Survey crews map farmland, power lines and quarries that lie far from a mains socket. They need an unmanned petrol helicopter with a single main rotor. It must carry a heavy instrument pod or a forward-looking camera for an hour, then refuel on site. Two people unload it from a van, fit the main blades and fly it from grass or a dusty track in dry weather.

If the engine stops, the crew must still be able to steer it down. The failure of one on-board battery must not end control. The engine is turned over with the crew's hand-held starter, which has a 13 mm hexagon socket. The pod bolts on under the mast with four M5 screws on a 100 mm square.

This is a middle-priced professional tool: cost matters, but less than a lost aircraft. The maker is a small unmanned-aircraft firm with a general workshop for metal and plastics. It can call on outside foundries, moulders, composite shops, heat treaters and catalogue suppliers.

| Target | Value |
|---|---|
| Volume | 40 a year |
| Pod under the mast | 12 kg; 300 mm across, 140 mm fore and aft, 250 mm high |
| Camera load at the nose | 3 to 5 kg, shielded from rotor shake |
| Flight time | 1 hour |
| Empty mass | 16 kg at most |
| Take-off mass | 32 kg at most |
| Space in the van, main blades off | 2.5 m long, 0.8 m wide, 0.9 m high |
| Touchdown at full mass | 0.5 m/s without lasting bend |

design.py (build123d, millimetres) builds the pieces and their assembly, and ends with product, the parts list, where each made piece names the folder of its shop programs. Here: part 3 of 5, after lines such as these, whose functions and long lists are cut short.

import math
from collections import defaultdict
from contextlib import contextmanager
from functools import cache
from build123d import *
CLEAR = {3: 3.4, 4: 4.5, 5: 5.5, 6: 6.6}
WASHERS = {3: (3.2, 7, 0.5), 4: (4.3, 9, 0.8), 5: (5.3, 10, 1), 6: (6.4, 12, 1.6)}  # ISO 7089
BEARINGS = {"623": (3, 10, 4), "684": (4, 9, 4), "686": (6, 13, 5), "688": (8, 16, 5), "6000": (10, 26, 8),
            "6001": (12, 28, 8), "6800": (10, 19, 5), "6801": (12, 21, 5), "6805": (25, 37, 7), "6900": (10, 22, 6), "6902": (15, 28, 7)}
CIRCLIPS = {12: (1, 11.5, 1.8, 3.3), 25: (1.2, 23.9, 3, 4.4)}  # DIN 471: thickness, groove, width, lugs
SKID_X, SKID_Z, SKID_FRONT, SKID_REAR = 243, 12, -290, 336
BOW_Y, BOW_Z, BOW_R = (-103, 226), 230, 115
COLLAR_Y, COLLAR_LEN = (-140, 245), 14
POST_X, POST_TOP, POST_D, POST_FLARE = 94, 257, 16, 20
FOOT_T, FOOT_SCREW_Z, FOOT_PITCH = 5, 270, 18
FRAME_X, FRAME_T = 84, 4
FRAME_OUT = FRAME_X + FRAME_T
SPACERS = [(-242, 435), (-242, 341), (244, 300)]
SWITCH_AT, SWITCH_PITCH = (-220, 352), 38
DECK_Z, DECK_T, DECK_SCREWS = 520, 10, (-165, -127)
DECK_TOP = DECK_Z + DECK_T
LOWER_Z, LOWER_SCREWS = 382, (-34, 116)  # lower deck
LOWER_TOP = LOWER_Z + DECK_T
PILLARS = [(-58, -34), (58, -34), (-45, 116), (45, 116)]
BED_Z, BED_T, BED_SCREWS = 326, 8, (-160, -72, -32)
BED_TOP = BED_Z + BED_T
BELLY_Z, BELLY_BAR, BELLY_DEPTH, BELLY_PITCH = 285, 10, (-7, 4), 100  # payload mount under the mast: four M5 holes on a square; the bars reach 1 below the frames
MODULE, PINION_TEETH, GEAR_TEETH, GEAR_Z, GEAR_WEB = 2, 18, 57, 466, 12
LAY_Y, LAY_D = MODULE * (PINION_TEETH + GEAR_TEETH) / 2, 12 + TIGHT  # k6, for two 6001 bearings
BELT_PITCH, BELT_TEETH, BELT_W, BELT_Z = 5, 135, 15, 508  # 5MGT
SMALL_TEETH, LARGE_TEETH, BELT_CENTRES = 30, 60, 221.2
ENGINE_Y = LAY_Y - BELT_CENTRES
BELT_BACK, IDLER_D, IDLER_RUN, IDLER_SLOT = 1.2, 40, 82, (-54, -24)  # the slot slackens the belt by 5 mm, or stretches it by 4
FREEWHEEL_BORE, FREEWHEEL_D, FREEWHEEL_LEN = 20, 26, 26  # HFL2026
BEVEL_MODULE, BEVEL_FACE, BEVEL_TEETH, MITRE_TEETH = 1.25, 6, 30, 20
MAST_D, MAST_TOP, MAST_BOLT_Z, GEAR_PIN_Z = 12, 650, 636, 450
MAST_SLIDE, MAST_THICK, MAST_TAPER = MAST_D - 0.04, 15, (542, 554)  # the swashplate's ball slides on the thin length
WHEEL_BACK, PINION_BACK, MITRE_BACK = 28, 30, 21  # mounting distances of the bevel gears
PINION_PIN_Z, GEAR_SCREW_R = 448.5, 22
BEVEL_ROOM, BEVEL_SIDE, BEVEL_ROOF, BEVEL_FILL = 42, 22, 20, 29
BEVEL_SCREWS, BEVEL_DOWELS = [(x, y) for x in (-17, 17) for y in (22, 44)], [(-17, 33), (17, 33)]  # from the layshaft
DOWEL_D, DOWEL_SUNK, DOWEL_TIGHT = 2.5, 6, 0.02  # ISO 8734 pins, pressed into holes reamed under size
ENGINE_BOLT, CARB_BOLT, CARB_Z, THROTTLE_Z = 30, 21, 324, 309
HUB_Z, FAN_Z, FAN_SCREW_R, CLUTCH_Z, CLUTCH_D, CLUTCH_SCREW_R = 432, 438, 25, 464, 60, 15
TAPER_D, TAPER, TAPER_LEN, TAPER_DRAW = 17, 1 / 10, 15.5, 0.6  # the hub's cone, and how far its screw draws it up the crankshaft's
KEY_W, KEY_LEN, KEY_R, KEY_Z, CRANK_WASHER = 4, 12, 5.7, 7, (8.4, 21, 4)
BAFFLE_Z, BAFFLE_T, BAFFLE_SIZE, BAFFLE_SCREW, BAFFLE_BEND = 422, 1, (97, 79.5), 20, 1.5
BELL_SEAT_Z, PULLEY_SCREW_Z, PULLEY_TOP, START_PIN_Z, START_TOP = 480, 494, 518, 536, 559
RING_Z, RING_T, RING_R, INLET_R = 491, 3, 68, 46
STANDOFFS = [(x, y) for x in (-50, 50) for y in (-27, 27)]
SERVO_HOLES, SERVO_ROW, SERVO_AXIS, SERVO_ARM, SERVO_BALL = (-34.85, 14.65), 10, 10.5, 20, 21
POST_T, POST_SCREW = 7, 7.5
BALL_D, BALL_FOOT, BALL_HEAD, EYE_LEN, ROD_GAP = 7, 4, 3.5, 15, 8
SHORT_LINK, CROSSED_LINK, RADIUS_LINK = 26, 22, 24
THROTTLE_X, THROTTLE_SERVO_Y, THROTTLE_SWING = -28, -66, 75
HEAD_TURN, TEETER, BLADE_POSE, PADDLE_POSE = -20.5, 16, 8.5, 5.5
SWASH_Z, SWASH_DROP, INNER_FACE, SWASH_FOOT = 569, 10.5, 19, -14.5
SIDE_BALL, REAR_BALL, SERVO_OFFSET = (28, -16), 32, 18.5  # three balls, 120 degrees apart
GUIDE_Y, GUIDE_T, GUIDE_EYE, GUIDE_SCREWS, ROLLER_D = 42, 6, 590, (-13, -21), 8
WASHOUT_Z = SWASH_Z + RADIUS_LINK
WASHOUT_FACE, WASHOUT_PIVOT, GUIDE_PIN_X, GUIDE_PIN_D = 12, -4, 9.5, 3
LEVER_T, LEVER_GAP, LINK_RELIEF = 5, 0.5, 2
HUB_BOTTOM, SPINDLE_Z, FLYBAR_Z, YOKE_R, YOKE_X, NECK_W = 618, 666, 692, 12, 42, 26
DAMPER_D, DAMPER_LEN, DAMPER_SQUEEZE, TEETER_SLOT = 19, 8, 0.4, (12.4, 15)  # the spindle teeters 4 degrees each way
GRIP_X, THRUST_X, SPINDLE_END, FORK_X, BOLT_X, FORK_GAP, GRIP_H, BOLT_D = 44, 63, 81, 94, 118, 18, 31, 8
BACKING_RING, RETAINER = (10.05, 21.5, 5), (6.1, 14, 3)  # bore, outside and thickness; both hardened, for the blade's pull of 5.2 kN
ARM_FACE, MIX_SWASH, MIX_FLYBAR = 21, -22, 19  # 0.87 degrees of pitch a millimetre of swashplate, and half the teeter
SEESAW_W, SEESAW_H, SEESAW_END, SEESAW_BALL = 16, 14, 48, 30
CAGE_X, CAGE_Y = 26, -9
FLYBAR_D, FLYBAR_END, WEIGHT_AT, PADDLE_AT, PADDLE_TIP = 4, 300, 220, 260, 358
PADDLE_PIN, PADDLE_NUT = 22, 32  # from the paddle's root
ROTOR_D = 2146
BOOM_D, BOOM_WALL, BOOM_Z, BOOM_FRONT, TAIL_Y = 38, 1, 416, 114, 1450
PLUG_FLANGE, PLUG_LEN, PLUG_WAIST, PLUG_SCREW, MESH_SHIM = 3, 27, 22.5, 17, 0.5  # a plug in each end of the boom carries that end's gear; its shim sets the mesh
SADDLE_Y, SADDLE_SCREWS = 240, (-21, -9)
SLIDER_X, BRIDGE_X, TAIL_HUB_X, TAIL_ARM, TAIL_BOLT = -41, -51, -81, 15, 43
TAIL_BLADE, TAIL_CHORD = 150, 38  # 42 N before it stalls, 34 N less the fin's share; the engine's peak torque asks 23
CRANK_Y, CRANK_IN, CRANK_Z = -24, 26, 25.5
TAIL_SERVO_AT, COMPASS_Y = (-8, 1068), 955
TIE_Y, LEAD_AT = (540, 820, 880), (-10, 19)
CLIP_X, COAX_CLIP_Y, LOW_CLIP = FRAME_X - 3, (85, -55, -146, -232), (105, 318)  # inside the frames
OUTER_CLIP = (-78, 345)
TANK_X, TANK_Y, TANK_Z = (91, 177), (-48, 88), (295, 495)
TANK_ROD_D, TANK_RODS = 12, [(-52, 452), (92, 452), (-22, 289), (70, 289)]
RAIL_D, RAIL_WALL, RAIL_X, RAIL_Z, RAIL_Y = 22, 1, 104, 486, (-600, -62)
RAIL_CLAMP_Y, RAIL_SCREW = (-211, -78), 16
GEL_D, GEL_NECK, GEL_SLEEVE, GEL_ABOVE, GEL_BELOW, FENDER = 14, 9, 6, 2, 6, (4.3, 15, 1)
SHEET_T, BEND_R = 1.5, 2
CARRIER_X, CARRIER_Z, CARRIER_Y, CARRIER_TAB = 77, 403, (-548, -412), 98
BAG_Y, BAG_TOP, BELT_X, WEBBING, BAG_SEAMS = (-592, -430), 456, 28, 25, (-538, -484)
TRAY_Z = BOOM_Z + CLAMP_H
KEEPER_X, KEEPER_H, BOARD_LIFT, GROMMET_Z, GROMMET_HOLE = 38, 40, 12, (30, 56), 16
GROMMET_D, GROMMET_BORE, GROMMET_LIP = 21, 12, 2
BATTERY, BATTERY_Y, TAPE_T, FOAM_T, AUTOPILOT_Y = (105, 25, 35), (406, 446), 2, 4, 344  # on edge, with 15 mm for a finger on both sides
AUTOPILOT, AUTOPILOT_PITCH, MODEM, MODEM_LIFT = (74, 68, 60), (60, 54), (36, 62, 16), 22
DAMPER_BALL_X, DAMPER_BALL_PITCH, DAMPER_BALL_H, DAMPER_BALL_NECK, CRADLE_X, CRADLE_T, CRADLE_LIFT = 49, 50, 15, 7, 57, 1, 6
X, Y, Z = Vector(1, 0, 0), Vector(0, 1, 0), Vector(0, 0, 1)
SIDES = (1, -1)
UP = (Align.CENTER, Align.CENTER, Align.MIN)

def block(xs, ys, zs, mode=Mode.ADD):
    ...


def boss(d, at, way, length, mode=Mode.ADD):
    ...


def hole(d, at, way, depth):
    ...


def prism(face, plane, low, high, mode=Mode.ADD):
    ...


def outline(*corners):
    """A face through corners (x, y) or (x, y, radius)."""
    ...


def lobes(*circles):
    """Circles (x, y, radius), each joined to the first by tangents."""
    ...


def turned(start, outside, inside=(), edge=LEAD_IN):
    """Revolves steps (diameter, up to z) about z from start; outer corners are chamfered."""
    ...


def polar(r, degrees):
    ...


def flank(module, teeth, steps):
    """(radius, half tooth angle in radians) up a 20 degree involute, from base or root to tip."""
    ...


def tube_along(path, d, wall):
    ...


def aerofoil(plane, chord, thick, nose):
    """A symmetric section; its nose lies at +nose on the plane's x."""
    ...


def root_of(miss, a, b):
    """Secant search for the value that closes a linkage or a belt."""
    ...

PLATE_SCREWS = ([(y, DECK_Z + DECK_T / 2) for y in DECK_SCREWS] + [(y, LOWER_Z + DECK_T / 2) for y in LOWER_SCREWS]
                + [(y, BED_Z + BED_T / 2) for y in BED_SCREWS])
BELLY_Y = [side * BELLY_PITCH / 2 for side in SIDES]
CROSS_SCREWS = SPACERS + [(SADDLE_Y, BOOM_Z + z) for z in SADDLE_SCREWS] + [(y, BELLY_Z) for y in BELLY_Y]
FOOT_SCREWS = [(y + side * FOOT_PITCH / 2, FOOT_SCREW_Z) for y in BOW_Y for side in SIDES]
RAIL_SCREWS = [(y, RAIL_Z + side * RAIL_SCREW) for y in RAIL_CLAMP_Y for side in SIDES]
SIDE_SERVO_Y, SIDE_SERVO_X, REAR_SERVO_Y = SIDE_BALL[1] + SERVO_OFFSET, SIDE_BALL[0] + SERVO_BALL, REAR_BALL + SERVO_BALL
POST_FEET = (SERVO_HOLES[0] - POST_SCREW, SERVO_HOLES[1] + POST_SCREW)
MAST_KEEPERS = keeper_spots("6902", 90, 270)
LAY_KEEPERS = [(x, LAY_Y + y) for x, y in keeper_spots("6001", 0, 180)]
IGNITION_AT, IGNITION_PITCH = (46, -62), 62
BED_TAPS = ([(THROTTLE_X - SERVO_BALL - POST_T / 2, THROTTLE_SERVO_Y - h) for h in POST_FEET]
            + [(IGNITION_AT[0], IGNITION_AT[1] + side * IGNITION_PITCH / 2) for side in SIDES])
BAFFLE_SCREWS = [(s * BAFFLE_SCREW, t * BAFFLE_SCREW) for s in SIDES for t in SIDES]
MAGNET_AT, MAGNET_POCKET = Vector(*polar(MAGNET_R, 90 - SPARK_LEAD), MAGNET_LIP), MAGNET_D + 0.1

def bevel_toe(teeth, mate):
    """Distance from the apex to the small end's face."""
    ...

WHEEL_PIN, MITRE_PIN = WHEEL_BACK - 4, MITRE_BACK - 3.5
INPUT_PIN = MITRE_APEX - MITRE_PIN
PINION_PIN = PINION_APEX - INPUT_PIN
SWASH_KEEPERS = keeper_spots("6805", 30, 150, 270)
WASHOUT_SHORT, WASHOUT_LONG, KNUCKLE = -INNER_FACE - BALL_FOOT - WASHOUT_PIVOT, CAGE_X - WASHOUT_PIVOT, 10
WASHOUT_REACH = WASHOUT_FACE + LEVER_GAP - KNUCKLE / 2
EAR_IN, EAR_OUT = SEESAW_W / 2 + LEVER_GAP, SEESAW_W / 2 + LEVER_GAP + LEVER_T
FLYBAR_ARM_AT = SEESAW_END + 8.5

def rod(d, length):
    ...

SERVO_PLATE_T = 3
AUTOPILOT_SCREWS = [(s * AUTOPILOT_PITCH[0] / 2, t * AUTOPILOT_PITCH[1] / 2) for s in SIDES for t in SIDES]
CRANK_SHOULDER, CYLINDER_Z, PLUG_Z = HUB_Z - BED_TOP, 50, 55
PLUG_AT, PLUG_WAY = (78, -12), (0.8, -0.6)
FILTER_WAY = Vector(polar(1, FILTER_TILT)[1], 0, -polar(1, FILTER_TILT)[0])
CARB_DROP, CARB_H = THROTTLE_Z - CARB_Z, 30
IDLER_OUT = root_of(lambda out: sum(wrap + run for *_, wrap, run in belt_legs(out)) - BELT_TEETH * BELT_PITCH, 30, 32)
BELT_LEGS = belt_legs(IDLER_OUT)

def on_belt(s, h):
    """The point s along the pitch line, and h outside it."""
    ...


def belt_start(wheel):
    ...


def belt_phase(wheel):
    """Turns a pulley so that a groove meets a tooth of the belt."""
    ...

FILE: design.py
def make_belt():
    tooth = [(-1.5, -0.57), (-0.8, -2.4), (0.8, -2.4), (1.5, -0.57)]
    arcs = [[on_belt(belt_start(k) + wrap * share, BELT_BACK) for share in (0, 0.5, 1)] for k, (*_, wrap, _) in enumerate(BELT_LEGS)]
    with BuildPart() as belt:
        with BuildSketch():
            with BuildLine():
                for arc, following in zip(arcs, arcs[1:] + arcs[:1]):
                    ThreePointArc(*arc)
                    Line(arc[-1], following[0])
            make_face()
        extrude(amount=BELT_W / 2, both=True)
        teeth = [on_belt((k + 0.5) * BELT_PITCH + u, h) for k in range(BELT_TEETH) for u, h in tooth]
        prism(outline(*teeth[::-1]), Plane.XY, -BELT_W, BELT_W, Mode.SUBTRACT)
    return belt.part


def pulley(teeth, top):
    """The toothed rim about z = 0, a groove on +x."""
    r = teeth * BELT_PITCH / (2 * math.pi) - 0.6
    groove = [(-1.65, 0), (-1, -2.15), (1, -2.15), (1.65, 0)]
    prism(outline(*[polar(r + h, 360 * k / teeth + math.degrees(u / r)) for k in range(teeth) for u, h in groove]), Plane.XY, -top, top)


PULLEY_HALF = PULLEY_TOP - BELT_Z
SMALL_HUB, LARGE_HUB = -18, PULLEY_HALF - FREEWHEEL_LEN


def make_small_pulley():  # its flanges guide the belt
    with BuildPart() as wheel:
        turned(SMALL_HUB, [(38, -PULLEY_HALF), (52.5, 1.5 - PULLEY_HALF), (40, PULLEY_HALF - 1.5), (52.5, PULLEY_HALF)], edge=0)
        pulley(SMALL_TEETH, PULLEY_HALF - 1.5)
        hole(25.02, (0, 0, SMALL_HUB), Z, PULLEY_HALF - SMALL_HUB)
        for way in (X, Y):
            hole(4, (0, 0, PULLEY_SCREW_Z - BELT_Z), way, 19)
    return wheel.part


def make_large_pulley():  # without flanges, so that the belt slides on
    with BuildPart() as wheel:
        turned(LARGE_HUB, [(40, PULLEY_HALF)], edge=0)
        pulley(LARGE_TEETH, PULLEY_HALF - 1)
        hole(FREEWHEEL_D - 0.03, (0, 0, LARGE_HUB), Z, FREEWHEEL_LEN)
        with PolarLocations(31, 6):
            Hole(10)
    return wheel.part


def make_idler_hub():  # origin under the deck
    with BuildPart() as hub:
        turned(-22, [(16, -21), (12, -2), (16, 0)], [(6, 0)], edge=0)
    return hub.part


def make_idler():  # origin as its hub's
    with BuildPart() as roller:
        turned(-20.9, [(IDLER_D, -2.1)], [(12.05, -2.1)])
    return roller.part


def bevel(teeth, mate, bore, hub, back, pin, pin_d):
    """Origin at the apex, the gear toward +z, a tooth and the pin on x."""
    cone, angle = BEVEL_MODULE * math.hypot(teeth, mate) / 2, math.atan2(teeth, mate)
    virtual, small = teeth / math.cos(angle), 1 - BEVEL_FACE / cone
    pitch, out = Vector(math.sin(angle), 0, math.cos(angle)) * cone, Vector(math.cos(angle), 0, -math.sin(angle))
    side = [(r * math.cos(a) - BEVEL_MODULE * virtual / 2, r * math.sin(a)) for r, a in flank(BEVEL_MODULE, virtual, 3)]
    side.insert(0, (-1.5 * BEVEL_MODULE, side[0][1]))
    heel = [pitch + out * h + Y * s * w for s, row in ((-1, side), (1, side[::-1])) for h, w in row]
    root, toe = pitch - out * 1.25 * BEVEL_MODULE, bevel_toe(teeth, mate)
    with BuildPart() as tooth:
        loft([Face(Wire.make_polygon([p * k for p in heel])) for k in (small + 0.005, 0.995)], ruled=True)
    with BuildPart() as gear:
        revolve(Plane.XZ * outline((bore / 2, toe), (root.X * toe / root.Z, toe), (root.X, root.Z), (root.X - 1, root.Z + 1), (hub / 2, root.Z + 1),
                                   (hub / 2, back), (bore / 2, back)), Axis.Z)
        with PolarLocations(0, teeth):
            add(tooth.part)
        hole(pin_d, (-hub / 2, 0, pin), X, hub)
    return gear.part


def make_bevel_wheel():
    return bevel(BEVEL_TEETH, MITRE_TEETH, 12.02, 22, WHEEL_BACK, WHEEL_PIN, 4)


def make_bevel_pinion():
    return bevel(MITRE_TEETH, BEVEL_TEETH, 10.02, 18, PINION_BACK, PINION_PIN, 3)


def make_mitre_gear(bore):
    return bevel(MITRE_TEETH, MITRE_TEETH, bore + 0.02, 18, MITRE_BACK, MITRE_PIN, 3)


# ======== Blades, tanks, ballast and avionics ========
def blade(length, chord, thick, root, bolt):
    """Origin on the bolt, the span along x, the nose toward +y."""
    nose = 0.3 * chord
    with BuildPart() as wing:
        with BuildSketch():
            with Locations((0.15 * chord, 0)):
                RectangleRounded(0.85 * chord, 2 * nose, 0.2 * chord)
        extrude(amount=root / 2, both=True)
        loft([aerofoil(Plane.YZ.offset(x), c, t, n) for x, c, t, n in
              ((0.4 * chord, 0.55 * chord, 0.9 * root, 0.9 * nose), (1.3 * chord, chord, thick, nose), (length - 0.3 * chord, chord, thick, nose), (length, 0.8 * chord, 0.6 * thick, 0.5 * nose))], ruled=True)
        Hole(bolt / 2 + 0.03)
    return wing.part


def make_main_blade():
    return blade(ROTOR_D / 2 - BOLT_X, 75, 11, FORK_GAP - 0.1, BOLT_D)


def make_tail_blade():
    return blade(TAIL_BLADE, TAIL_CHORD, 4.5, 6, 4)


TANK_SIZE = [b - a for a, b in (TANK_X, TANK_Y, TANK_Z)]
TANK_AT = Vector(sum(TANK_X) / 2, sum(TANK_Y) / 2, TANK_Z[0])
OUTLET, TANK_WALL, CLUNK_D, CLUNK_Y = (-26, 17), 1.2, 16, 20
OUTLET_THREAD, OUTLET_END, HOSE_NUT_AT, SEAL_T, SEAL_SQUEEZE, NIPPLE = 9, 15, 5.5, 1.5, 0.3, 8
OUTLET_FLANGE = TANK_WALL + SEAL_T - SEAL_SQUEEZE + 2  # its far face, from the outside of the wall
PICK_UP_WAY = Vector(-OUTLET[0], 0, TANK_WALL + CLUNK_D / 2 - OUTLET[1])  # from the outlet's axis to the clunk's
PICK_UP_LEN = TANK_SIZE[1] / 2 + CLUNK_Y + NIPPLE - OUTLET_FLANGE


def make_tank(hand):
    w, l, h = TANK_SIZE
    with BuildPart() as tank:
        for wall, mode in ((0, Mode.ADD), (TANK_WALL, Mode.SUBTRACT)):
            with BuildPart(mode=mode) as shell:
                block((wall - w / 2, w / 2 - wall), (wall - l / 2, l / 2 - wall), (wall, h - wall))
                fillet(shell.edges(), 11 - wall)
                boss(44 if wall else 52, (0, 0, h - 5), Z, 28)
                for y, z in TANK_RODS[:2]:  # the upper rods press into the walls
                    hole(TANK_ROD_D + 2 * wall, (-w, y - TANK_AT.Y, z - TANK_AT.Z), X, 2 * w)
        hole(6.2, (hand * OUTLET[0], -l / 2, OUTLET[1]), Y, 2 * TANK_WALL)  # drilled in the plain wall for the outlet
    return tank.part

def make_tank_cap():
    with BuildPart() as cap:
        turned(0, [(60, 25)], [(52, 21), (1.5, 25)], edge=1.5)  # vented
        turned(0, [(63, 3)], [(52, 3)], edge=0)
        with Locations((0, 0, 4)), PolarLocations(30.4, 24):
            Cylinder(1.3, 22, align=UP, mode=Mode.SUBTRACT)  # grip flutes
    return cap.part


def barb(d, tip, way):
    with Locations(Plane((0, 0, tip), z_dir=way)):
        Cone(d / 2, d / 2 + 0.3, 3, align=UP)


def make_tank_outlet():
    """A bulkhead fitting, origin on the outside of the wall. It goes in through the neck with hose and clunk on it, and is drawn on its seal by a nut."""
    with BuildPart() as outlet:
        turned(-OUTLET_FLANGE - NIPPLE, [(4, -OUTLET_FLANGE), (6, OUTLET_THREAD), (4, OUTLET_END)], edge=0)
        with BuildSketch(Plane.XY.offset(-OUTLET_FLANGE)):
            RegularPolygon(5.5, 6, major_radius=False)
        extrude(amount=2)
        barb(4, -OUTLET_FLANGE - NIPPLE, Z)
        barb(4, OUTLET_END, -Z)
        Hole(1.25)
    return outlet.part


def make_hose_nut():  # origin as the outlet's; it squeezes the hose on the barb
    with BuildPart() as ferrule:
        turned(HOSE_NUT_AT, [(9, OUTLET_END)], [(6, OUTLET_THREAD), (6.2, OUTLET_END)], edge=0)
    return ferrule.part


def make_pick_up_hose():  # from the outlet's flange along z, and aside toward +x to the clunk
    aside = PICK_UP_WAY.length
    with BuildPart() as hose:
        with BuildLine(Plane.XZ) as path:
            Line((0, 0), (0, NIPPLE))
            bend = TangentArc((0, NIPPLE), (aside / 2, PICK_UP_LEN / 2), tangent=(0, 1))
            TangentArc((aside / 2, PICK_UP_LEN / 2), (aside, PICK_UP_LEN - NIPPLE), tangent=bend % 1)
            Line((aside, PICK_UP_LEN - NIPPLE), (aside, PICK_UP_LEN))
        tube_along(path.wire(), 6, 1.1)
    return hose.part


def make_clunk():
    with BuildPart() as clunk:
        turned(0, [(4, NIPPLE), (CLUNK_D, 30)], edge=0)
        barb(4, 0, Z)
        Hole(1.25)
    return clunk.part


def bag_side(low, more=0):
    with BuildSketch() as side:
        with Locations((sum(BAG_Y) / 2, (low + BAG_TOP - CARRIER_Z) / 2)):
            SlotOverall(BAG_Y[1] - BAG_Y[0] + 2 * more, BAG_TOP - CARRIER_Z - low + 2 * more)
    return side.sketch


def make_ballast_bag():
    """Origin under the tray's floor; it bulges between the straps and its two cross seams."""
    inner, outer, top = BELT_X - WEBBING / 2 - 0.5, BELT_X + WEBBING / 2 + 0.5, BAG_TOP - CARRIER_Z + 3
    with BuildPart() as bag:
        prism(bag_side(SHEET_T), Plane.YZ, -outer - 16, outer + 16)
        for xs, front in (((-inner, inner), 4), ((outer, CARRIER_X - 2), 2), ((2 - CARRIER_X, -outer), 2)):
            with BuildPart() as pillow:
                with BuildSketch(Plane.YZ.offset(xs[0])):
                    with Locations((sum(BAG_Y) / 2 - front / 2 - 1, (SHEET_T + top) / 2 + 0.1)):
                        SlotOverall(BAG_Y[1] - BAG_Y[0] + front, top - SHEET_T - 0.2)
                extrude(amount=xs[1] - xs[0])
                fillet([e for f in pillow.faces().filter_by(Axis.X) for e in f.edges()], 11)
        for s in SIDES:  # the side seams, which end in pointed ears
            boss(2.4, (s * (CARRIER_X - 2), BAG_Y[0] + 10, top / 2), Y, BAG_Y[1] - BAG_Y[0] - 26)
            with Locations(Plane((s * (CARRIER_X - 19), BAG_Y[0] + 13, top / 2), z_dir=(s, -1, 0))):
                Cone(15, 1, 25, align=UP)
        for y in BAG_SEAMS:
            prism(outline((y, top - 6, 2), (y + 5, top - 1.5), (y + 14, top + 0.5), (y - 14, top + 0.5), (y - 5, top - 1.5)), Plane.YZ, -CARRIER_X, CARRIER_X, Mode.SUBTRACT)
    return bag.part


def make_bag_strap():
    with BuildPart() as strap:
        prism(bag_side(0, 1.2), Plane.YZ, -WEBBING / 2, WEBBING / 2)
        prism(bag_side(0), Plane.YZ, -WEBBING, WEBBING, Mode.SUBTRACT)
    return strap.part


def make_link_antenna():  # origin under the tray's floor, pointing along z
    with BuildPart() as whip:
        turned(-6, [(6, 0), (9, 12), (7, 50), (5.5, 88)], edge=0.5)
    return whip.part


def make_case(width, length, height, corner=3):
    with BuildPart() as case:
        with BuildSketch():
            RectangleRounded(width, length, corner)
        extrude(amount=height)
        chamfer(case.edges().group_by(Axis.Z)[-1], corner / 3)
    return case.part


def make_autopilot():
    with BuildPart() as case:
        add(make_case(*AUTOPILOT))
        for x, y in AUTOPILOT_SCREWS:
            hole(3, (x, y, 0), Z, 6)
    return case.part


def make_battery_pad(thick):
    with BuildPart() as pad:
        Box(BATTERY[0] - 15, BATTERY[1] - 5, thick, align=UP)
    return pad.part


def make_cable_tie():  # round the boom and the lead beside it
    with BuildPart() as tie:
        for more, mode in ((1, Mode.ADD), (0, Mode.SUBTRACT)):
            prism(lobes((0, 0, BOOM_D / 2 + more), (*LEAD_AT, 2.4 + more)), Plane.XY, -2.4, 2.4, mode)
        block((-BOOM_D / 2 - 5, -BOOM_D / 2 - 0.5), (-2.5, 2.5), (-3.5, 3.5))
    return tie.part


def make_cable_clip():  # origin on its adhesive face, the lead along y
    with BuildPart() as clip:
        block((-6, 6), (-6, 6), (0, 1.5))
        block((-2.7, 2.7), (-3, 3), (0, 5.7))
        hole(3, (0, -3, FRAME_X - CLIP_X), Y, 6)
    return clip.part


def make_grommet():  # origin in the middle of the sheet
    with BuildPart() as grommet:
        with Locations(*[(0, 0, side * (SHEET_T + GROMMET_LIP) / 2) for side in SIDES]):
            Cylinder(GROMMET_D / 2, GROMMET_LIP)
        fillet(grommet.edges().filter_by(GeomType.CIRCLE), 0.4 * GROMMET_LIP)
        Cylinder(GROMMET_HOLE / 2, SHEET_T)
        Hole(GROMMET_BORE / 2)
    return grommet.part


def make_gel_bush():  # origin on the far face of the tray's tab, which stands on it
    with BuildPart() as bush:
        turned(0, [(GEL_NECK, SHEET_T), (GEL_D, SHEET_T + GEL_BELOW)], [(GEL_SLEEVE, SHEET_T + GEL_BELOW)], edge=0)
    return bush.part


def make_damper_ball():  # origin on the tray's floor; hollow, drawn under its load, and buttoned into a sheet at each end
    neck, top = DAMPER_BALL_NECK / 2, DAMPER_BALL_H
    with BuildPart() as ball:
        with BuildSketch(Plane.XZ):
            with BuildLine():
                for z, way, sheet in ((0, -1, SHEET_T), (top, 1, CRADLE_T)):
                    Polyline(*[(r, z + way * h) for r, h in ((5, 0), (neck, 0), (neck, sheet), (5, sheet), (4, sheet + 1.5), (2, sheet + 1.5), (2, -1), (4.3, -1))])
                ThreePointArc((5, 0), (7, top / 2), (5, top))
                ThreePointArc((4.3, 1), (6, top / 2), (4.3, top - 1))
            make_face()
        revolve(axis=Axis.Z)
    return ball.part


P_CLIP_AT = (12, 4.8)  # the loop's middle, above its screw and off the wall


def make_p_clip():  # origin on the wall, under its screw; the leads run along y
    up, out = P_CLIP_AT
    with BuildPart() as clip:
        prism(outline((-4, 0), (up + out, 0, out - 0.2), (up + out, 2 * out, out - 0.2), (up - out, 2 * out, out - 0.2), (up - out, 2), (-4, 2)), Plane.XZ, -4, 4)
        hole(2 * out - 2, (up, -4, out), Y, 8)
        hole(CLEAR[3], (0, 0, 0), Z, 2)
    return clip.part


# ======== Putting it together: each copy is noted with its place, body and step ========
places, bodies, standard = defaultdict(list), defaultdict(list, frame=[]), {}
joins, joints, loops, couples, stops, drives, steps = [], [], [], [], [], [], [[]]
named = {}
SERVO_RATINGS = {"Servo": {"rated": 1.1, "peak": 3.2, "speed": 460}, "Tail servo": {"rated": 0.8, "peak": 2, "speed": 750}}
# Screws into metal get thread locker; bearings that are pressed in get retaining compound.


def spot(at, z=Z, x=None):
    return Plane(origin=at, z_dir=z, x_dir=x).location


def towards(place, way=Z):
    return (place * Pos(way)).position - place.position


def xyz(v):
    return [round(c, 4) for c in Vector(v)]


def copy(piece, place, body="frame", to=None, how="press"):
    places[piece].append(place)
    name = f"{piece}-{len(places[piece])}"
    bodies[body].append(name)
    if to:
        joins.append([name, to, how])
    return name


def put(names, way=None, travel=60, **more):
    step = {"put": list(names), **more}
    if isinstance(way, list):
        step["path"] = [xyz(v) for v in way]
    elif way is not None:
        step.update({"from": xyz(Vector(way).normalized()), "travel": travel})
    steps[-1].append(step)


def fit(piece, place, way=None, travel=60, body="frame", to=None, how="press", **more):
    name = copy(piece, place, body, to, how)
    put([name], way, travel, **more)
    return name


@contextmanager
def group(name, way, travel=120):
    steps.append([])
    yield
    inner = steps.pop()
    steps[-1].append({"group": name, "steps": inner})
    put(["@" + name], way, travel)


def drive_in(piece, bought, spots, length, body):
    """Small parts that come along their own +z."""
    standard[piece] = bought
    return [fit(piece, place, towards(place), length + 6, body) for place in spots]


def cap(d, length, *spots, body="frame", travel=None):
    return drive_in(f"Screw M{d}x{length}", {"bought": f"ISO4762 M{d}x{length}", "finish": "blackened steel"}, spots, travel or length, body)


def button(d, length, *spots, body="frame"):
    return drive_in(f"Button screw M{d}x{length}", {"bought": f"ISO7380 M{d}x{length}", "finish": "blackened steel"}, spots, length, body)


def grub(d, length, *spots, body="frame"):
    return drive_in(f"Set screw M{d}x{length}", {"bought": f"ISO4026 M{d}x{length}"}, spots, length + 4, body)


def nut(d, *spots, body="frame"):
    return drive_in(f"Lock nut M{d}", {"bought": f"ISO10511 M{d}"}, spots, 20, body)


def washer(d, *spots, body="frame"):
    """Gives the places on top of them."""
    drive_in(f"Washer M{d}", {"bought": f"ISO7089 M{d}"}, spots, 20, body)
    return [place * Pos(0, 0, WASHERS[d][2]) for place in spots]


def shanked(d, plain, length, place, body):
    threads = [thread(d, (0, 0, -plain), -Z, length - plain, True)]
    bought = {"bought": f"socket screw M{d} x {length} with a ground shank {plain} long, class 12.9", "material": "steel", "finish": "blackened steel", "threads": threads}
    drive_in(f"Shanked screw M{d}x{length}", bought, [place], length, body)


def circlip(d, place, body):
    thick, groove, *_ = CIRCLIPS[d]
    standard[f"Circlip {d}"] = {"bought": f"shaft circlip DIN 471 {d} x {thick}, groove {groove}", "material": "spring steel", "finish": "blackened steel", "flexible": True}
    fit(f"Circlip {d}", place, towards(place), 10, body)


def shoulder(length, place, body):
    thread = [{"male": True, "d": 3, "pitch": 0.5, "from": [0, 0, -length], "to": [0, 0, -length - 5]}]
    bought = {"bought": f"pivot screw M3 with a plain shank 4 x {length}", "material": "steel", "finish": "blackened steel", "threads": thread}
    return drive_in(f"Pivot screw 4x{length}", bought, [place], length + 5, body)[0]


def shim(bore, outside, length, place, body="frame", travel=30, way=None):
    piece = f"Shim {bore}x{outside}x{length:g}"
    standard[piece] = {"bought": f"shim ring {bore} x {outside} x {length:g}", "material": "steel", "finish": "steel"}
    return fit(piece, place, way or towards(place), travel, body)


def spring_pin(d, length, middle, hub, body):
    """Driven along the x of its place, through hub and shaft."""
    piece = f"Spring pin {d}x{length}"
    standard[piece] = {"bought": f"slotted spring pin ISO 8752 {d} x {length}", "material": "spring steel", "finish": "blackened steel"}
    return fit(piece, middle * spot((-length / 2, 0, 0), X), towards(middle, X), length + 4, body, hub)


def bearing(code, place, way, outer_body, inner_body, housing, travel=30, shaft=None):
    """Presses it into its housing, and on its shaft if it has one; gives the inner ring."""
    for ring in ("inner", "outer"):
        standard[f"Bearing {code} {ring}"] = {"bought": f"BEARING {code}"}
    inner = copy(f"Bearing {code} inner", place, inner_body, shaft)
    put([copy(f"Bearing {code} outer", place, outer_body, housing), inner], way, travel)
    return inner


def joint(name, kind, on, place, span=None, axis=Z, **more):
    joints.append({"name": name, "type": kind, "on": on, "moves": name, "at": xyz(place.position), "axis": xyz(towards(place, axis)),
                   **({"range": span} if span else {}), **more})


def eye(ball, other):
    """The place of an eye on that ball, its shank toward the other point."""
    x, z = (other - ball.position).normalized(), towards(ball)
    return spot(ball.position, z - x * z.dot(x), x)


def ball_joints(name, a, a_body, b, b_body):
    joint(name, "ball", a_body, eye(a, b.position), axis=X)
    loops.append({"between": [name, b_body], "type": "ball", "at": xyz(b.position)})


def short_link(name, piece, a, a_body, b, b_body, way):
    put([copy(piece, eye(a, b.position), name), copy("Link ball", a, a_body), copy("Link ball", b, b_body)], way, 30)
    ball_joints(name, a, a_body, b, b_body)


def rod_length(a, b):
    return round((b.position - a.position).length - 2 * ROD_GAP)


def pushrod(name, piece, length, a, a_body, b, b_body, way, guide=None):
    """A rod with a ball link on each end, screwed to both levers. The nylon links grip its thread, and are turned to set the length."""
    line = (b.position - a.position).normalized()
    with group(name, way, 40):
        fit(piece, spot((a.position + b.position - line * length) / 2, line), body=name)
        if guide:
            named["rod guide"] = fit("Rod guide", guide, line, length)
        for ball, other, body, out in ((a, b, a_body, -line), (b, a, b_body, line)):
            put([copy("Ball link", eye(ball, other.position), name), copy("Link ball", ball, body)], out, 12)
    ball_screw(a, a_body)
    ball_screw(b, b_body)
    ball_joints(name, a, a_body, b, b_body)


def ball_screw(ball, body):
    button(3, 12, ball * Pos(0, 0, BALL_HEAD), body=body)


def pivot(name, piece, place, on, span=None):
    """Presses the bearing into a lever; gives the lever."""
    arm = fit(piece, place, body=name)
    bearing("623", place * Pos(0, 0, 1), towards(place), name, on, arm, 10)
    shim(3, 5, 1.5, place * Pos(0, 0, -LEVER_GAP), on, 6, -towards(place))
    joint(name, "hinge", on, place, span)
    return arm


def servo(name, place, angle, base, span, kind="Servo"):
    """A servo lying on two posts that stand on the side base (+1 or -1) of its y; gives its ball's place."""
    arm = place * Rot(0, 0, angle)
    case, output = copy(kind + " case", place), copy(kind + " output", arm, name)
    put([case, output])
    for x in SERVO_HOLES:
        fit("Servo post", place * spot((x, base * SERVO_AXIS, -POST_T / 2), -base * Y, X * x), -towards(place), 30)
        button(3, 8, *[place * Pos(x, side * SERVO_ROW / 2, 2.5) for side in SIDES])
    fit("Servo arm", arm, towards(arm), 10, name)
    button(3, 6, arm * Pos(0, 0, SERVO_BALL - BALL_FOOT), body=name)
    joint(name, "hinge", "frame", place, span)
    drives.append({"joint": name, "by": [case, output], **SERVO_RATINGS[kind]})
    return arm * Pos(SERVO_ARM, 0, SERVO_BALL)


def servo_screws(place, base, length=8):
    cap(3, length, *[place * spot((x, base * (SERVO_AXIS - 3), -POST_T / 2), -base * Y) for x in POST_FEET])


def engine_at(z):
    return Pos(0, ENGINE_Y, z)


def flat(side, x):
    """For plates drawn in stations and heights: their z = 0 face at that distance out."""
    return spot((side * x, 0, 0), X, Y)


def across(y, z):
    """For pieces drawn flat about a fore-and-aft axis."""
    return spot((0, y, z), -Y, X)


HEAD = Rot(0, 0, HEAD_TURN)
HALVES = [HEAD, HEAD * Rot(0, 0, 180)]
SEESAW = HEAD * Pos(0, 0, FLYBAR_Z) * Rot(-TEETER, 0, 0)
FLYBAR = SEESAW * Rot(0, PADDLE_POSE, 0)
GRIPS = [half * Pos(0, 0, SPINDLE_Z) * Rot(-side * BLADE_POSE, 0, 0) for half, side in zip(HALVES, SIDES)]
LAYSHAFT = Pos(0, LAY_Y, 0) * Rot(0, 0, 90)
DRIVE = spot((0, 0, BOOM_Z), Y, X) * Rot(0, 0, 180 / MITRE_TEETH)
TAIL = Pos(0, TAIL_Y, BOOM_Z)
TAIL_SHAFT = TAIL * spot((0, 0, 0), -X, Z)


def lever_ball(place, x):
    return place * Pos(x, 0, LEVER_T + BALL_FOOT)


def mixer_place(k):
    target = (SEESAW * Rot(0, 0, 180 * k) * Pos(SEESAW_W / 2 + BALL_FOOT, SEESAW_BALL, 0)).position
    at = lambda angle: GRIPS[k] * spot((0, ARM_FACE + LEVER_GAP, 0), Y, X) * Rot(0, 0, angle)
    return at(root_of(lambda angle: (lever_ball(at(angle), MIX_FLYBAR).position - target).length - CROSSED_LINK, 0, 1))


def washout_place(k):
    return HALVES[k] * spot((WASHOUT_PIVOT, -WASHOUT_FACE - LEVER_GAP, WASHOUT_Z), -Y, X)


def inner_ball(k, way):
    return HALVES[k] * spot(way * (INNER_FACE + BALL_FOOT) + Z * SWASH_Z, way)


def cage_ball(k):
    return FLYBAR * Rot(0, 0, 180 * k) * spot((CAGE_X, CAGE_Y, 0), X)


THROTTLE_SERVO = spot((THROTTLE_X - SERVO_BALL, THROTTLE_SERVO_Y, BED_Z - SERVO_AXIS), X, -Y)
THROTTLE = spot((0, ENGINE_Y, THROTTLE_Z), -X, -Z) * Rot(0, 0, -THROTTLE_SWING / 2)
THROTTLE_BALL = THROTTLE * Pos(SERVO_ARM, 0, -THROTTLE_X)
TAIL_SERVO = spot((*TAIL_SERVO_AT, TRAY_Z + SERVO_PLATE_T + SERVO_AXIS), -X, Y)
BELLCRANK = TAIL * Pos(SLIDER_X, CRANK_Y, CRANK_Z)
SWASH_ROD_LEN = rod_length(inner_ball(0, Y), lever_ball(mixer_place(0), MIX_SWASH))
FLYBAR_ROD_LEN = rod_length(lever_ball(washout_place(0), WASHOUT_LONG), cage_ball(0))
THROTTLE_ROD_LEN = rod_length(THROTTLE_SERVO, Pos(THROTTLE_X - SERVO_BALL, ENGINE_Y, THROTTLE_Z))
TAIL_ROD_LEN = rod_length(TAIL_SERVO * Pos(0, -SERVO_ARM, SERVO_BALL), lever_ball(BELLCRANK, CRANK_IN))


def make_swash_pushrod():
    return rod(3, SWASH_ROD_LEN)


def make_flybar_pushrod():
    return rod(3, FLYBAR_ROD_LEN)


def make_throttle_pushrod():
    return rod(3, THROTTLE_ROD_LEN)


def make_tail_pushrod():
    return rod(3, TAIL_ROD_LEN)


def build_engine():
    fit("Engine plate", Pos(0, 0, BED_Z))
    case, crank = copy("Engine crankcase", engine_at(BED_TOP)), copy("Engine crankshaft", engine_at(HUB_Z), "crankshaft")
    put([case, crank], Z, 30)
    carb = named["carburettor"] = copy("Carburettor", engine_at(CARB_Z))
    put([carb, copy("Throttle shaft", THROTTLE, "throttle")], -Z, 30)
    cap(4, 12, *[spot((0, ENGINE_Y + side * CARB_BOLT, CARB_Z - 4), -Z) for side in SIDES])
    joint("throttle", "hinge", "frame", THROTTLE, [0, THROTTLE_SWING])
    with group("throttle servo", -Z, 40):
        named["throttle ball"] = servo("throttle servo", THROTTLE_SERVO, 90 + THROTTLE_SWING / 2, -1, [-THROTTLE_SWING, 0])
    servo_screws(THROTTLE_SERVO, -1)
    fit("Fuel filter", spot((0, ENGINE_Y - 16, THROTTLE_Z), -Y, X), -Y, 12)
    fit("Ignition unit", spot((*IGNITION_AT, BED_Z), -Z, X), -Z, 30)
    cap(3, 10, *[spot((x, y, BED_Z - 3), -Z) for x, y in BED_TAPS[2:]])
    for side in SIDES:
        way = Vector(side * PLUG_WAY[0], PLUG_WAY[1], 0)
        fit("Plug cap", spot(Vector(side * PLUG_AT[0], ENGINE_Y + PLUG_AT[1], BED_TOP + PLUG_Z) + way * 12, way, Vector(side * PLUG_WAY[1], -PLUG_WAY[0], 0)), way, 20, to=case)
    fit("Air baffle", engine_at(BAFFLE_Z), Z, 50)
    button(4, 8, *[engine_at(BAFFLE_Z + BAFFLE_T) * Pos(x, y, 0) for x, y in BAFFLE_SCREWS])
    fit("Parallel key", engine_at(HUB_Z + KEY_Z) * Pos(KEY_R, 0, 0), X, 10, "crankshaft")
    hub = fit("Fan hub", engine_at(HUB_Z), Z, 30, "crankshaft", crank)
    fit("Timing magnet", engine_at(HUB_Z) * Pos(MAGNET_AT), Z, 10, "crankshaft", hub, "glue")  # south pole down, in epoxy
    fit("Crank washer", engine_at(HUB_Z + TAPER_LEN), Z, 20, "crankshaft")
    fit("Crank screw", engine_at(HUB_Z + TAPER_LEN + CRANK_WASHER[2]), Z, 35, "crankshaft")  # left-handed, as the engine turns clockwise; 24 N m
    fit("Fan", engine_at(FAN_Z), Z, 30, "crankshaft")
    for k in range(4):
        shim(4.2, 6, 4, engine_at(FAN_Z) * Pos(*polar(FAN_SCREW_R, 45 + 90 * k)), "crankshaft", 10)
    button(4, 10, *[engine_at(FAN_Z + 4) * Pos(*polar(FAN_SCREW_R, 45 + 90 * k)) for k in range(4)], body="crankshaft")
    start = fit("Start shaft", engine_at(CLUTCH_Z), Z, 20, "crankshaft")
    clutch = fit("Clutch", engine_at(CLUTCH_Z), Z, 90, "crankshaft")
    cap(4, 25, *[engine_at(CLUTCH_Z + 10) * Pos(0, side * CLUTCH_SCREW_R, 0) for side in SIDES], body="crankshaft")
    with group("clutch bell", Z, 90):
        turn = belt_phase(0)
        bell = fit("Clutch bell", engine_at(BELL_SEAT_Z) * turn, body="clutch bell")
        liner = fit("Clutch liner", engine_at(CLUTCH_Z - 1), -Z, 20, "clutch bell", bell, "glue")
        bearing("6800", engine_at(BELL_SEAT_Z), -Z, "clutch bell", "crankshaft", bell)
        fit("Bell sleeve", engine_at(BELL_SEAT_Z + 5), Z, 40, "crankshaft")
        bearing("6800", engine_at(PULLEY_TOP - 5), Z, "clutch bell", "crankshaft", bell)
        named["small pulley"] = fit("Small pulley", engine_at(BELT_Z) * turn, Z, 35, "clutch bell")
        grub(4, 8, *[engine_at(PULLEY_SCREW_Z) * turn * spot(way * 18.5, way) for way in (X, Y)], body="clutch bell")
    shim(10, 12.5, 2, engine_at(PULLEY_TOP), "crankshaft")
    bearing("6000", engine_at(DECK_Z), Z, "frame", "crankshaft", None, shaft=start)
    joint("crankshaft", "hinge", "frame", engine_at(HUB_Z))
    joint("clutch bell", "hinge", "frame", engine_at(BELL_SEAT_Z))
    # The shoes stand clear at rest; above idle they fly out and the engine drives the bell: a friction couple
    couples.append({"follows": "crankshaft", "drive": "clutch bell", "ratio": 1, "between": [clutch, liner], "friction": True})
    drives.append({"joint": "rotor", "by": [case, crank], "rated": 30, "peak": 33, "speed": 8050})  # 5.5 N m through 6.33 to 1, less the losses


def fasten_engine():
    """Once a frame ties the plates together. The start shaft's bearing has centred the engine, which is screwed down where it stands."""
    cap(5, 16, *washer(5, *[spot((s * ENGINE_BOLT, ENGINE_Y + t * ENGINE_BOLT, BED_Z), -Z) for s in SIDES for t in SIDES]))
    pushrod("throttle rod", "Throttle pushrod", THROTTLE_ROD_LEN, named["throttle ball"], "throttle servo", THROTTLE_BALL, "throttle", -Z)
    fit("Air filter", spot(Vector(0, ENGINE_Y, CARB_Z - CARB_H) + FILTER_WAY * 4, FILTER_WAY), FILTER_WAY, 30, to=named["carburettor"], how="clamp")


def build_gearbox():
    lower = fit("Lower deck", Pos(0, 0, LOWER_Z))
    bearing("6001", Pos(0, LAY_Y, LOWER_TOP - 8), Z, "frame", "layshaft", lower, shaft="Layshaft-1")
    button(3, 6, *washer(3, *[Pos(x, y, LOWER_TOP) for x, y in LAY_KEEPERS]))
    for x, y in BEVEL_DOWELS:
        fit("Dowel 2.5x10", Pos(x, LAY_Y + y, LOWER_TOP - DOWEL_SUNK), Z, 10, to=lower)
    with group("layshaft", Z, 20):
        shaft = fit("Layshaft", LAYSHAFT * Pos(0, 0, LOWER_TOP), body="layshaft")
        pinion = fit("Pinion", LAYSHAFT * Pos(0, 0, GEAR_Z), -Z, 115, "layshaft")
        spring_pin(4, 22, LAYSHAFT * Pos(0, 0, PINION_PIN_Z), pinion, "layshaft")
        fit("Bevel case", Pos(0, LAY_Y, BOOM_Z), -Z, 70)
        named["bevel wheel"] = fit("Bevel wheel", LAYSHAFT * Pos(0, 0, BOOM_Z), -Z, 70, "layshaft")
        spring_pin(4, 22, LAYSHAFT * Pos(0, 0, BOOM_Z + WHEEL_PIN) * Rot(0, 0, 180), named["bevel wheel"], "layshaft")
        fit("Layshaft sleeve", LAYSHAFT * Pos(0, 0, LOWER_TOP), -Z, 50, "layshaft")
    cap(4, 16, *[spot((x, LAY_Y + y, LOWER_Z), -Z) for x, y in BEVEL_SCREWS])
    grub(4, 6, spot((BEVEL_SIDE, LAY_Y + BEVEL_FILL, BOOM_Z), X))
    circlip(12, spot((0, LAY_Y, LOWER_TOP - 8), -Z), "layshaft")
    with group("mast", Z, 150):
        mast = fit("Mast", HEAD * Pos(0, 0, LOWER_TOP), body="rotor")
        bearing("6001", Pos(0, 0, LOWER_TOP - 8), -Z, "frame", "rotor", None, shaft=mast)
        hub = fit("Gear hub", HEAD * Pos(0, 0, GEAR_Z), Z, 220, "rotor")
        spring_pin(5, 28, HEAD * Pos(0, 0, GEAR_PIN_Z), hub, "rotor")
        gear = fit("Main gear", HEAD * Pos(0, 0, GEAR_Z), Z, 210, "rotor")
        cap(4, 20, *[HEAD * Pos(*polar(GEAR_SCREW_R, 60 * k), GEAR_Z + GEAR_WEB) for k in range(6)], body="rotor")
        fit("Mast sleeve", HEAD * Pos(0, 0, GEAR_Z + GEAR_WEB - 1), Z, 180, "rotor")
    wheel = Pos(0, LAY_Y, BELT_Z) * belt_phase(2)
    with group("freewheel", Z, 45):
        large = fit("Large pulley", wheel, body="layshaft")
        freewheel = fit("Freewheel", wheel * Pos(0, 0, LARGE_HUB), Z, 30, "layshaft", large)
    joins.append([freewheel, shaft, "clamp"])  # its rollers wedge the shaft while the engine drives, and let it overrun in autorotation
    shim(13, 24, 1, LAYSHAFT * Pos(0, 0, PULLEY_TOP), "layshaft", 15)
    shim(12, 14.5, 1, LAYSHAFT * Pos(0, 0, PULLEY_TOP + 1), "layshaft", 15)
    bearing("6001", Pos(0, LAY_Y, DECK_Z), Z, "frame", "layshaft", None, shaft=shaft)
    for x, y in PILLARS:
        fit("Pillar", Pos(x, y, LOWER_TOP), Z, 140)
    cap(5, 16, *[spot((x, y, LOWER_Z), -Z) for x, y in PILLARS])
    with group("engine", -Y, 60):
        build_engine()
    with group("shroud", Z, 160):
        fit("Shroud", engine_at(RING_Z))
        fit("Shroud ring", engine_at(RING_Z), Z, 10)
        for x, y in STANDOFFS:
            fit("Ring standoff", engine_at(RING_Z + RING_T) * Pos(x, y, 0), Z, 10)
        button(4, 14, *[spot((x, ENGINE_Y + y, RING_Z - 3), -Z) for x, y in STANDOFFS])
    belt = fit("Belt", engine_at(BELT_Z) * Rot(0, 0, 90), in_place="wound")  # dropped over the mast, hooked on the small pulley and slid on the large one
    with group("top deck", Z, 140):  # it slides over mast and floating bearings, and lifts off again for a new belt
        deck = fit("Top deck", Pos(0, 0, DECK_Z))
        bearing("6902", Pos(0, 0, DECK_Z), -Z, "frame", "rotor", deck)
        button(3, 6, *washer(3, *[spot((x, y, DECK_Z), -Z) for x, y in MAST_KEEPERS]))
    cap(5, 16, *[Pos(x, y, DECK_TOP) for x, y in PILLARS])
    button(4, 16, *[Pos(x, ENGINE_Y + y, DECK_TOP) for x, y in STANDOFFS])
    idler = Pos(-IDLER_OUT, ENGINE_Y + IDLER_RUN, DECK_Z)  # pushed along its slot into the belt's slack side
    put([copy("Idler hub", idler), copy("Idler", idler, "idler")], -X, 60)
    cap(6, 25, *washer(6, idler * Pos(0, 0, DECK_T)))
    coupling = fit("Start coupling", engine_at(DECK_Z + 8), Z, 25, "crankshaft")
    spring_pin(3, 14, engine_at(START_PIN_Z), coupling, "crankshaft")
    collar = HEAD * Pos(0, 0, DECK_Z + BEARINGS["6902"][2])
    fit("Mast collar", collar, Z, 130, "rotor")
    grub(4, 6, collar * spot((MAST_THICK / 2 + 6, 0, 9), X), body="rotor")
    joint("rotor", "hinge", "frame", Pos(0, 0, DECK_Z))
    joint("layshaft", "hinge", "frame", Pos(0, LAY_Y, DECK_Z))
    joint("idler", "hinge", "frame", idler)  # the belt's back turns it
    couples.append({"follows": "layshaft", "drive": "rotor", "ratio": -GEAR_TEETH / PINION_TEETH, "between": [pinion, gear]})
    couples.append({"follows": "clutch bell", "drive": "layshaft", "between": [named["small pulley"], large], "belt": belt})


def build_frames():
    for side in SIDES:
        out = side * X
        with group("left frame" if side > 0 else "right frame", out, 60):
            plate = fit("Side frame", flat(1, FRAME_X) if side > 0 else flat(-1, FRAME_OUT))
            for y, z in TANK_RODS:
                fit("Tank rod", spot((side * FRAME_OUT, y, z), out), out, 10)
            button(4, 14, *[spot((side * FRAME_X, y, z), -out) for y, z in TANK_RODS])
            fit("Tank pad", spot((side * FRAME_OUT, 30, 387), out, Y), out, 10, to=plate, how="glue")
            for y, z in [LOW_CLIP] + [(y, RAIL_Z) for y in COAX_CLIP_Y if side > 0]:
                fit("Cable clip", spot((side * FRAME_X, y, z), -out, Z), -out, 10, to=plate, how="glue")
            for y in RAIL_CLAMP_Y:
                named["rail clamp", side, y] = fit("Rail clamp", spot((side * RAIL_X, y, RAIL_Z), -side * Y, out), out, 10)
            cap(4, 40, *[spot((side * (2 * RAIL_X - FRAME_OUT - 4), y, z), out) for y, z in RAIL_SCREWS])
            nut(4, *[spot((side * FRAME_X, y, z), -out) for y, z in RAIL_SCREWS])
            if side > 0:
                fit("Cable clip", spot((FRAME_OUT, *OUTER_CLIP), X, Z), X, 10, to=plate, how="glue")
                fit("Ignition switch", spot((FRAME_OUT, *SWITCH_AT), X, Y), X, 25)
                holes = [(SWITCH_AT[0], SWITCH_AT[1] + s * SWITCH_PITCH / 2) for s in SIDES]
                button(3, 12, *[spot((FRAME_OUT + 2.5, y, z), X) for y, z in holes])
                nut(3, *[spot((FRAME_X, y, z), -X) for y, z in holes])
        button(4, 14, *[spot((side * FRAME_OUT, y, z), out) for y, z in PLATE_SCREWS])
        if side > 0:
            fasten_engine()
            for y, z in SPACERS:
                fit("Spacer rod", spot((-FRAME_X, y, z), X), -X, 20)
            fit("Boom saddle", across(SADDLE_Y, BOOM_Z), -X, 20)
            for y in BELLY_Y:
                fit("Belly bar", Pos(0, y, BELLY_Z), -X, 20)
        button(4, 14, *[spot((side * FRAME_OUT, y, z), out) for y, z in CROSS_SCREWS if (y, z) != SPACERS[2]])
    with group("landing gear", -Z, 40):
        bows = []
        for side in SIDES:
            skid = copy("Skid", Pos(side * SKID_X, 0, SKID_Z))
            if side > 0:
                put([skid])
                bows = [fit("Bow", Pos(0, y, SKID_Z), Z, 20) for y in BOW_Y]
            else:
                put([skid], -Z, 20)
            joins.extend([bow, skid, "weld"] for bow in bows)  # TIG
        posts = [(side, y, bow) for side in SIDES for y, bow in zip(BOW_Y, bows)]
        for side, y, bow in posts:
            fit("Gear post", Pos(side * POST_X, y, BOW_Z), Z, 15, to=bow, how="weld")
        for side, y, _ in posts:
            fit("Gear foot", spot((side * POST_X, y, POST_TOP), Z, side * X), Z, 10)
            cap(5, 14, Pos(side * POST_X, y, POST_TOP + FOOT_T))
        for k, side in enumerate(SIDES):
            front, rear = (spot((side * SKID_X, y - COLLAR_LEN / 2, SKID_Z), Y) for y in COLLAR_Y)
            fit("Skid collar", front, to=f"Skid-{k + 1}", along=f"Skid-{k + 1}")
            fit("Skid collar", rear, Y, 110, to=f"Skid-{k + 1}")
    button(4, 12, *[spot((side * FRAME_OUT, y, z), side * X) for side in SIDES for y, z in FOOT_SCREWS])

def build_controls():
    low, height = SWASH_Z - SWASH_DROP, DECK_TOP + SERVO_AXIS
    layout = [("left servo", spot((SIDE_SERVO_X, SIDE_SERVO_Y, height), -X, -Y), -1, spot((*SIDE_BALL, low), X)),
              ("right servo", spot((-SIDE_SERVO_X, SIDE_SERVO_Y, height), X, -Y), 1, spot((-SIDE_BALL[0], SIDE_BALL[1], low), -X)),
              ("rear servo", spot((SERVO_OFFSET, REAR_SERVO_Y, height), -Y, -X), 1, spot((0, REAR_BALL, low), Y))]
    for name, place, base, top in layout:  # the ranges hold full collective with full cyclic; the autopilot keeps the tilt within 8 degrees
        angle = root_of(lambda a: ((place * Rot(0, 0, a) * Pos(SERVO_ARM, 0, SERVO_BALL)).position - top.position).length - SHORT_LINK, 20 * base, 25 * base)
        with group(name, Z, 40):
            ball = servo(name, place, angle, base, sorted((26 * base, -56 * base)))
            short_link(name + " link", "Short link", ball, name, top, "swash outer", towards(ball))
            ball_screw(ball, name)
        servo_screws(place, base)
    centre = Pos(0, 0, SWASH_Z)
    with group("swashplate", Z, 110):
        outer = fit("Swash outer ring", centre, body="swash outer")
        race = bearing("6805", centre * Pos(0, 0, SWASH_FOOT), -Z, "swash outer", "swash inner", outer)
        button(3, 6, *washer(3, *[centre * spot((x, y, SWASH_FOOT), -Z) for x, y in SWASH_KEEPERS], body="swash outer"), body="swash outer")
        inner = fit("Swash inner ring", HEAD * centre, Z, 20, "swash inner", race)
        circlip(25, HEAD * centre * spot((0, 0, SWASH_FOOT), -Z), "swash inner")
        put([copy("Swash race", centre, "swash inner", inner, "glue"), copy("Swash ball", centre, "swash lift")], Z, 15)
    for _, _, _, top in layout[:2]:
        ball_screw(top, "swash outer")
    joint("swash lift", "slide", "rotor", centre, [-3.5, 16])
    joint("swash inner", "ball", "swash lift", centre, [-8, 8])
    joint("swash outer", "hinge", "swash inner", centre)
    with group("washout", Z, 90):
        fit("Washout base", HEAD * Pos(0, 0, WASHOUT_Z), body="washout")
        for k in (0, 1):
            arm, link, place, ball = f"washout arm {k + 1}", f"radius link {k + 1}", washout_place(k), inner_ball(k, -X)
            knuckle = place * spot((WASHOUT_SHORT, 0, -WASHOUT_REACH - KNUCKLE), -Z)
            with group(arm, towards(place), 30):
                pivot(arm, "Washout arm", place, "washout")
                put([copy("Radius link", eye(ball, ball.position + Z), link), copy("Link ball", ball, "swash inner")], -towards(place), 12)
                shoulder(KNUCKLE, knuckle, arm)
            button(3, 10, place * Pos(0, 0, LEVER_T), body="washout")
            joint(link, "hinge", arm, knuckle * Pos(0, 0, -KNUCKLE / 2))
            loops.append({"between": [link, "swash inner"], "type": "ball", "at": xyz(ball.position)})
    for k in (0, 1):
        ball_screw(inner_ball(k, -X), "swash inner")
    joint("washout", "slide", "rotor", Pos(0, 0, WASHOUT_Z), [-2.2, 10])


def build_head():
    spindle_at = HEAD * Pos(0, 0, SPINDLE_Z)
    with group("rotor head", Z, 60):
        hub = fit("Rotor hub", spindle_at, body="rotor")
        for side in SIDES:
            fit("Washout pin", HEAD * Pos(side * GUIDE_PIN_X, 0, HUB_BOTTOM - 28), -Z, 12, "rotor", hub)
        dampers = [fit("Damper", half * spot((YOKE_X - DAMPER_LEN, 0, SPINDLE_Z), X), towards(half, X), 10, "rotor", hub) for half in HALVES]
        spindle = fit("Spindle", spindle_at * spot((0, 0, 0), X), towards(HEAD, X), 130, "rotor")
        joins.extend([ring, spindle, "press"] for ring in dampers)  # the spindle teeters in them
        for k, grip in enumerate(GRIPS):
            name, out = f"grip {k + 1}", towards(grip, X)
            on = lambda x: grip * spot((x, 0, 0), X)
            shim(10, 13.5, 2, on(YOKE_X), "rotor", 45)
            with group(name, out, 60):
                body = fit("Blade grip", grip, body=name)
                bearing("6900", on(GRIP_X), -out, name, "rotor", body, 60, spindle)
            put([copy("Thrust race", on(THRUST_X), name), copy("Thrust washer", on(THRUST_X + 4), "rotor")], out, 70)
            fit("Backing ring", on(THRUST_X + 6), out, 70, "rotor")
            shim(10, 13.5, 1, on(THRUST_X + 6 + BACKING_RING[2]), "rotor", 65)
            bearing("6900", on(SPINDLE_END - 6), out, name, "rotor", body, 65)
            fit("Retaining washer", on(SPINDLE_END), out, 60, "rotor")
            cap(6, 16, on(SPINDLE_END + RETAINER[2]), body="rotor", travel=75)  # class 12.9
            fit("Blade bolt", grip * Pos(BOLT_X, 0, GRIP_H / 2), towards(grip), 50, name)
            nut(6, *washer(6, grip * spot((BOLT_X, 0, -GRIP_H / 2), -Z), body=name), body=name)
            joint(name, "hinge", "rotor", grip, [SIDES[k] * BLADE_POSE + pitch for pitch in (-14, 24)], axis=X)
        with group("seesaw", Z, 30):
            seesaw = fit("Seesaw", SEESAW, body="seesaw")
            ends = [SEESAW * Rot(0, 0, 180 * k) * spot((0, -SEESAW_END + 4, 0), -Y) for k in (0, 1)]
            for end in ends:
                bearing("684", end, towards(end), "seesaw", "flybar", seesaw, 10)
        for half in HALVES:
            on = lambda x: half * spot((x, 0, FLYBAR_Z), X)
            shim(3, 5, 1.5, on(SEESAW_W / 2), "seesaw", 12)
            bearing("623", on(EAR_OUT - 4), towards(half, X), "rotor", "seesaw", hub, 12)
            button(3, 10, on(EAR_OUT), body="seesaw")
        fit("Flybar", FLYBAR * spot((0, -FLYBAR_END, 0), Y, Z), towards(FLYBAR, Y), 360, "flybar")
        for k, end in enumerate(ends):
            half, out = FLYBAR * Rot(0, 0, 180 * k), towards(end)
            shim(4, 5.5, 1, end * Pos(0, 0, 4), "flybar", 260)
            fit("Flybar arm", half, out, 280, "flybar")
            grub(3, 5, half * spot((-FLYBAR_D / 2 - 5, -FLYBAR_ARM_AT, 0), -X), body="flybar")
            weight = half * spot((0, -WEIGHT_AT, 0), -Y, Z)
            fit("Flybar weight", weight, out, 90, "flybar")
            cap(3, 5, weight * spot((FLYBAR_D / 2 + 5, 0, 6), X), body="flybar")
            root = half * spot((0, -PADDLE_AT, 0), -Y, X)
            crosswise = lambda span: root * Pos(0, 0, span) * Rot(0, 0, 90)
            with group(f"paddle {k + 1}", out, 50):
                paddle = fit("Paddle", root, body="flybar")
                fit("Lock nut M4", crosswise(PADDLE_NUT), towards(root, Y), 12, "flybar")
            spring_pin(2, 8, crosswise(PADDLE_PIN), paddle, "flybar")
        joint("seesaw", "hinge", "rotor", SEESAW, [0, 2 * TEETER], axis=X, holds_by="load")
        joint("flybar", "hinge", "seesaw", FLYBAR, [-17.5 - PADDLE_POSE, 17.5 - PADDLE_POSE], axis=Y)  # 11.5 degrees each way from the swashplate, the rest from the teeter
        stops.extend({"joint": "seesaw", "at": at, "between": [seesaw, hub]} for at in (0, 2 * TEETER))
        for k in (0, 1):
            name, place = f"mixer {k + 1}", mixer_place(k)
            with group(name, towards(place), 20):
                pivot(name, "Mixing arm", place, f"grip {k + 1}")
            button(3, 10, place * Pos(0, 0, LEVER_T), body=f"grip {k + 1}")
            top, ball = SEESAW * Rot(0, 0, 180 * k) * spot((SEESAW_W / 2 + BALL_FOOT, SEESAW_BALL, 0), X), lever_ball(place, MIX_FLYBAR)
            short_link(f"seesaw link {k + 1}", "Crossed link", ball, name, top, "seesaw", towards(top) + towards(ball))
            ball_screw(top, "seesaw")
            ball_screw(ball, name)
    shanked(5, NECK_W, 35, HEAD * spot((NECK_W / 2, 0, MAST_BOLT_Z), X), "rotor")
    nut(5, *washer(5, HEAD * spot((-NECK_W / 2, 0, MAST_BOLT_Z), -X), body="rotor"), body="rotor")
    for k, half in enumerate(HALVES):
        pushrod(f"swash rod {k + 1}", "Swash pushrod", SWASH_ROD_LEN, inner_ball(k, Y), "swash inner", lever_ball(mixer_place(k), MIX_SWASH), f"mixer {k + 1}", towards(half, Y))
    for k, half in enumerate(HALVES):
        pushrod(f"flybar rod {k + 1}", "Flybar pushrod", FLYBAR_ROD_LEN, lever_ball(washout_place(k), WASHOUT_LONG), f"washout arm {k + 1}", cage_ball(k), "flybar",
                [towards(half, Vector(0.5, -5.5, 0)), towards(half, X * 7), towards(half, Y * -40)])
    fit("Swash guide", spot((0, GUIDE_Y + GUIDE_T / 2, DECK_TOP), -Y, X), [Z * 24, Y * 90])
    cap(3, 14, *[Pos(x, GUIDE_Y + GUIDE_T / 2, DECK_TOP + 6) for x in GUIDE_SCREWS])
    roller = spot((0, GUIDE_Y + GUIDE_T / 2, SWASH_Z - SWASH_DROP), Y)
    fit("Guide roller", roller, [Z * (GUIDE_EYE - roller.position.Z), Y * 60], body="guide roller")
    joint("guide roller", "slide", "swash outer", roller, [-2.5, 2.5])  # it also turns on its pin
    loops.append({"between": ["frame", "guide roller"], "type": "slot", "at": xyz(roller.position), "axis": [0, 1, 0], "along": [0, 0, 1]})
    fit("Guide pin", spot((0, REAR_BALL + BALL_HEAD, SWASH_Z - SWASH_DROP), Y), Y, 30, "swash outer")


def cartridge(name, end, plug, gear, apex, back):
    """The plug in one end of the boom, with its bearings, shaft and gear; end's z points into the boom. Gives the gear."""
    inward = towards(end)
    with group(name, -Y, 70):
        housing = fit("Boom plug", plug)
        with group(f"{name} shaft", inward, 60):  # the bearing goes on the shaft by its inner ring, then into the plug by its outer ring
            shaft = fit("Input shaft", end, body="drive tube")
            bearing("6800", end * Pos(0, 0, PLUG_LEN - BEARINGS["6800"][2]), -inward, "frame", "drive tube", housing, 60, shaft)
        # The gear's bearing is pressed by both rings at once, while a stepped anvil backs the shaft's head and the plug's end.
        bearing("6800", end * Pos(0, 0, -PLUG_FLANGE), -inward, "frame", "drive tube", housing, shaft=shaft)
        shim(10, 12.5, apex - back - PLUG_FLANGE, end * Pos(0, 0, back - apex), "drive tube", way=-inward)
        wheel = fit(gear, end * Pos(0, 0, -apex), -inward, 25, "drive tube")
        spring_pin(3, 18, end * Pos(0, 0, -INPUT_PIN), wheel, "drive tube")
    return wheel
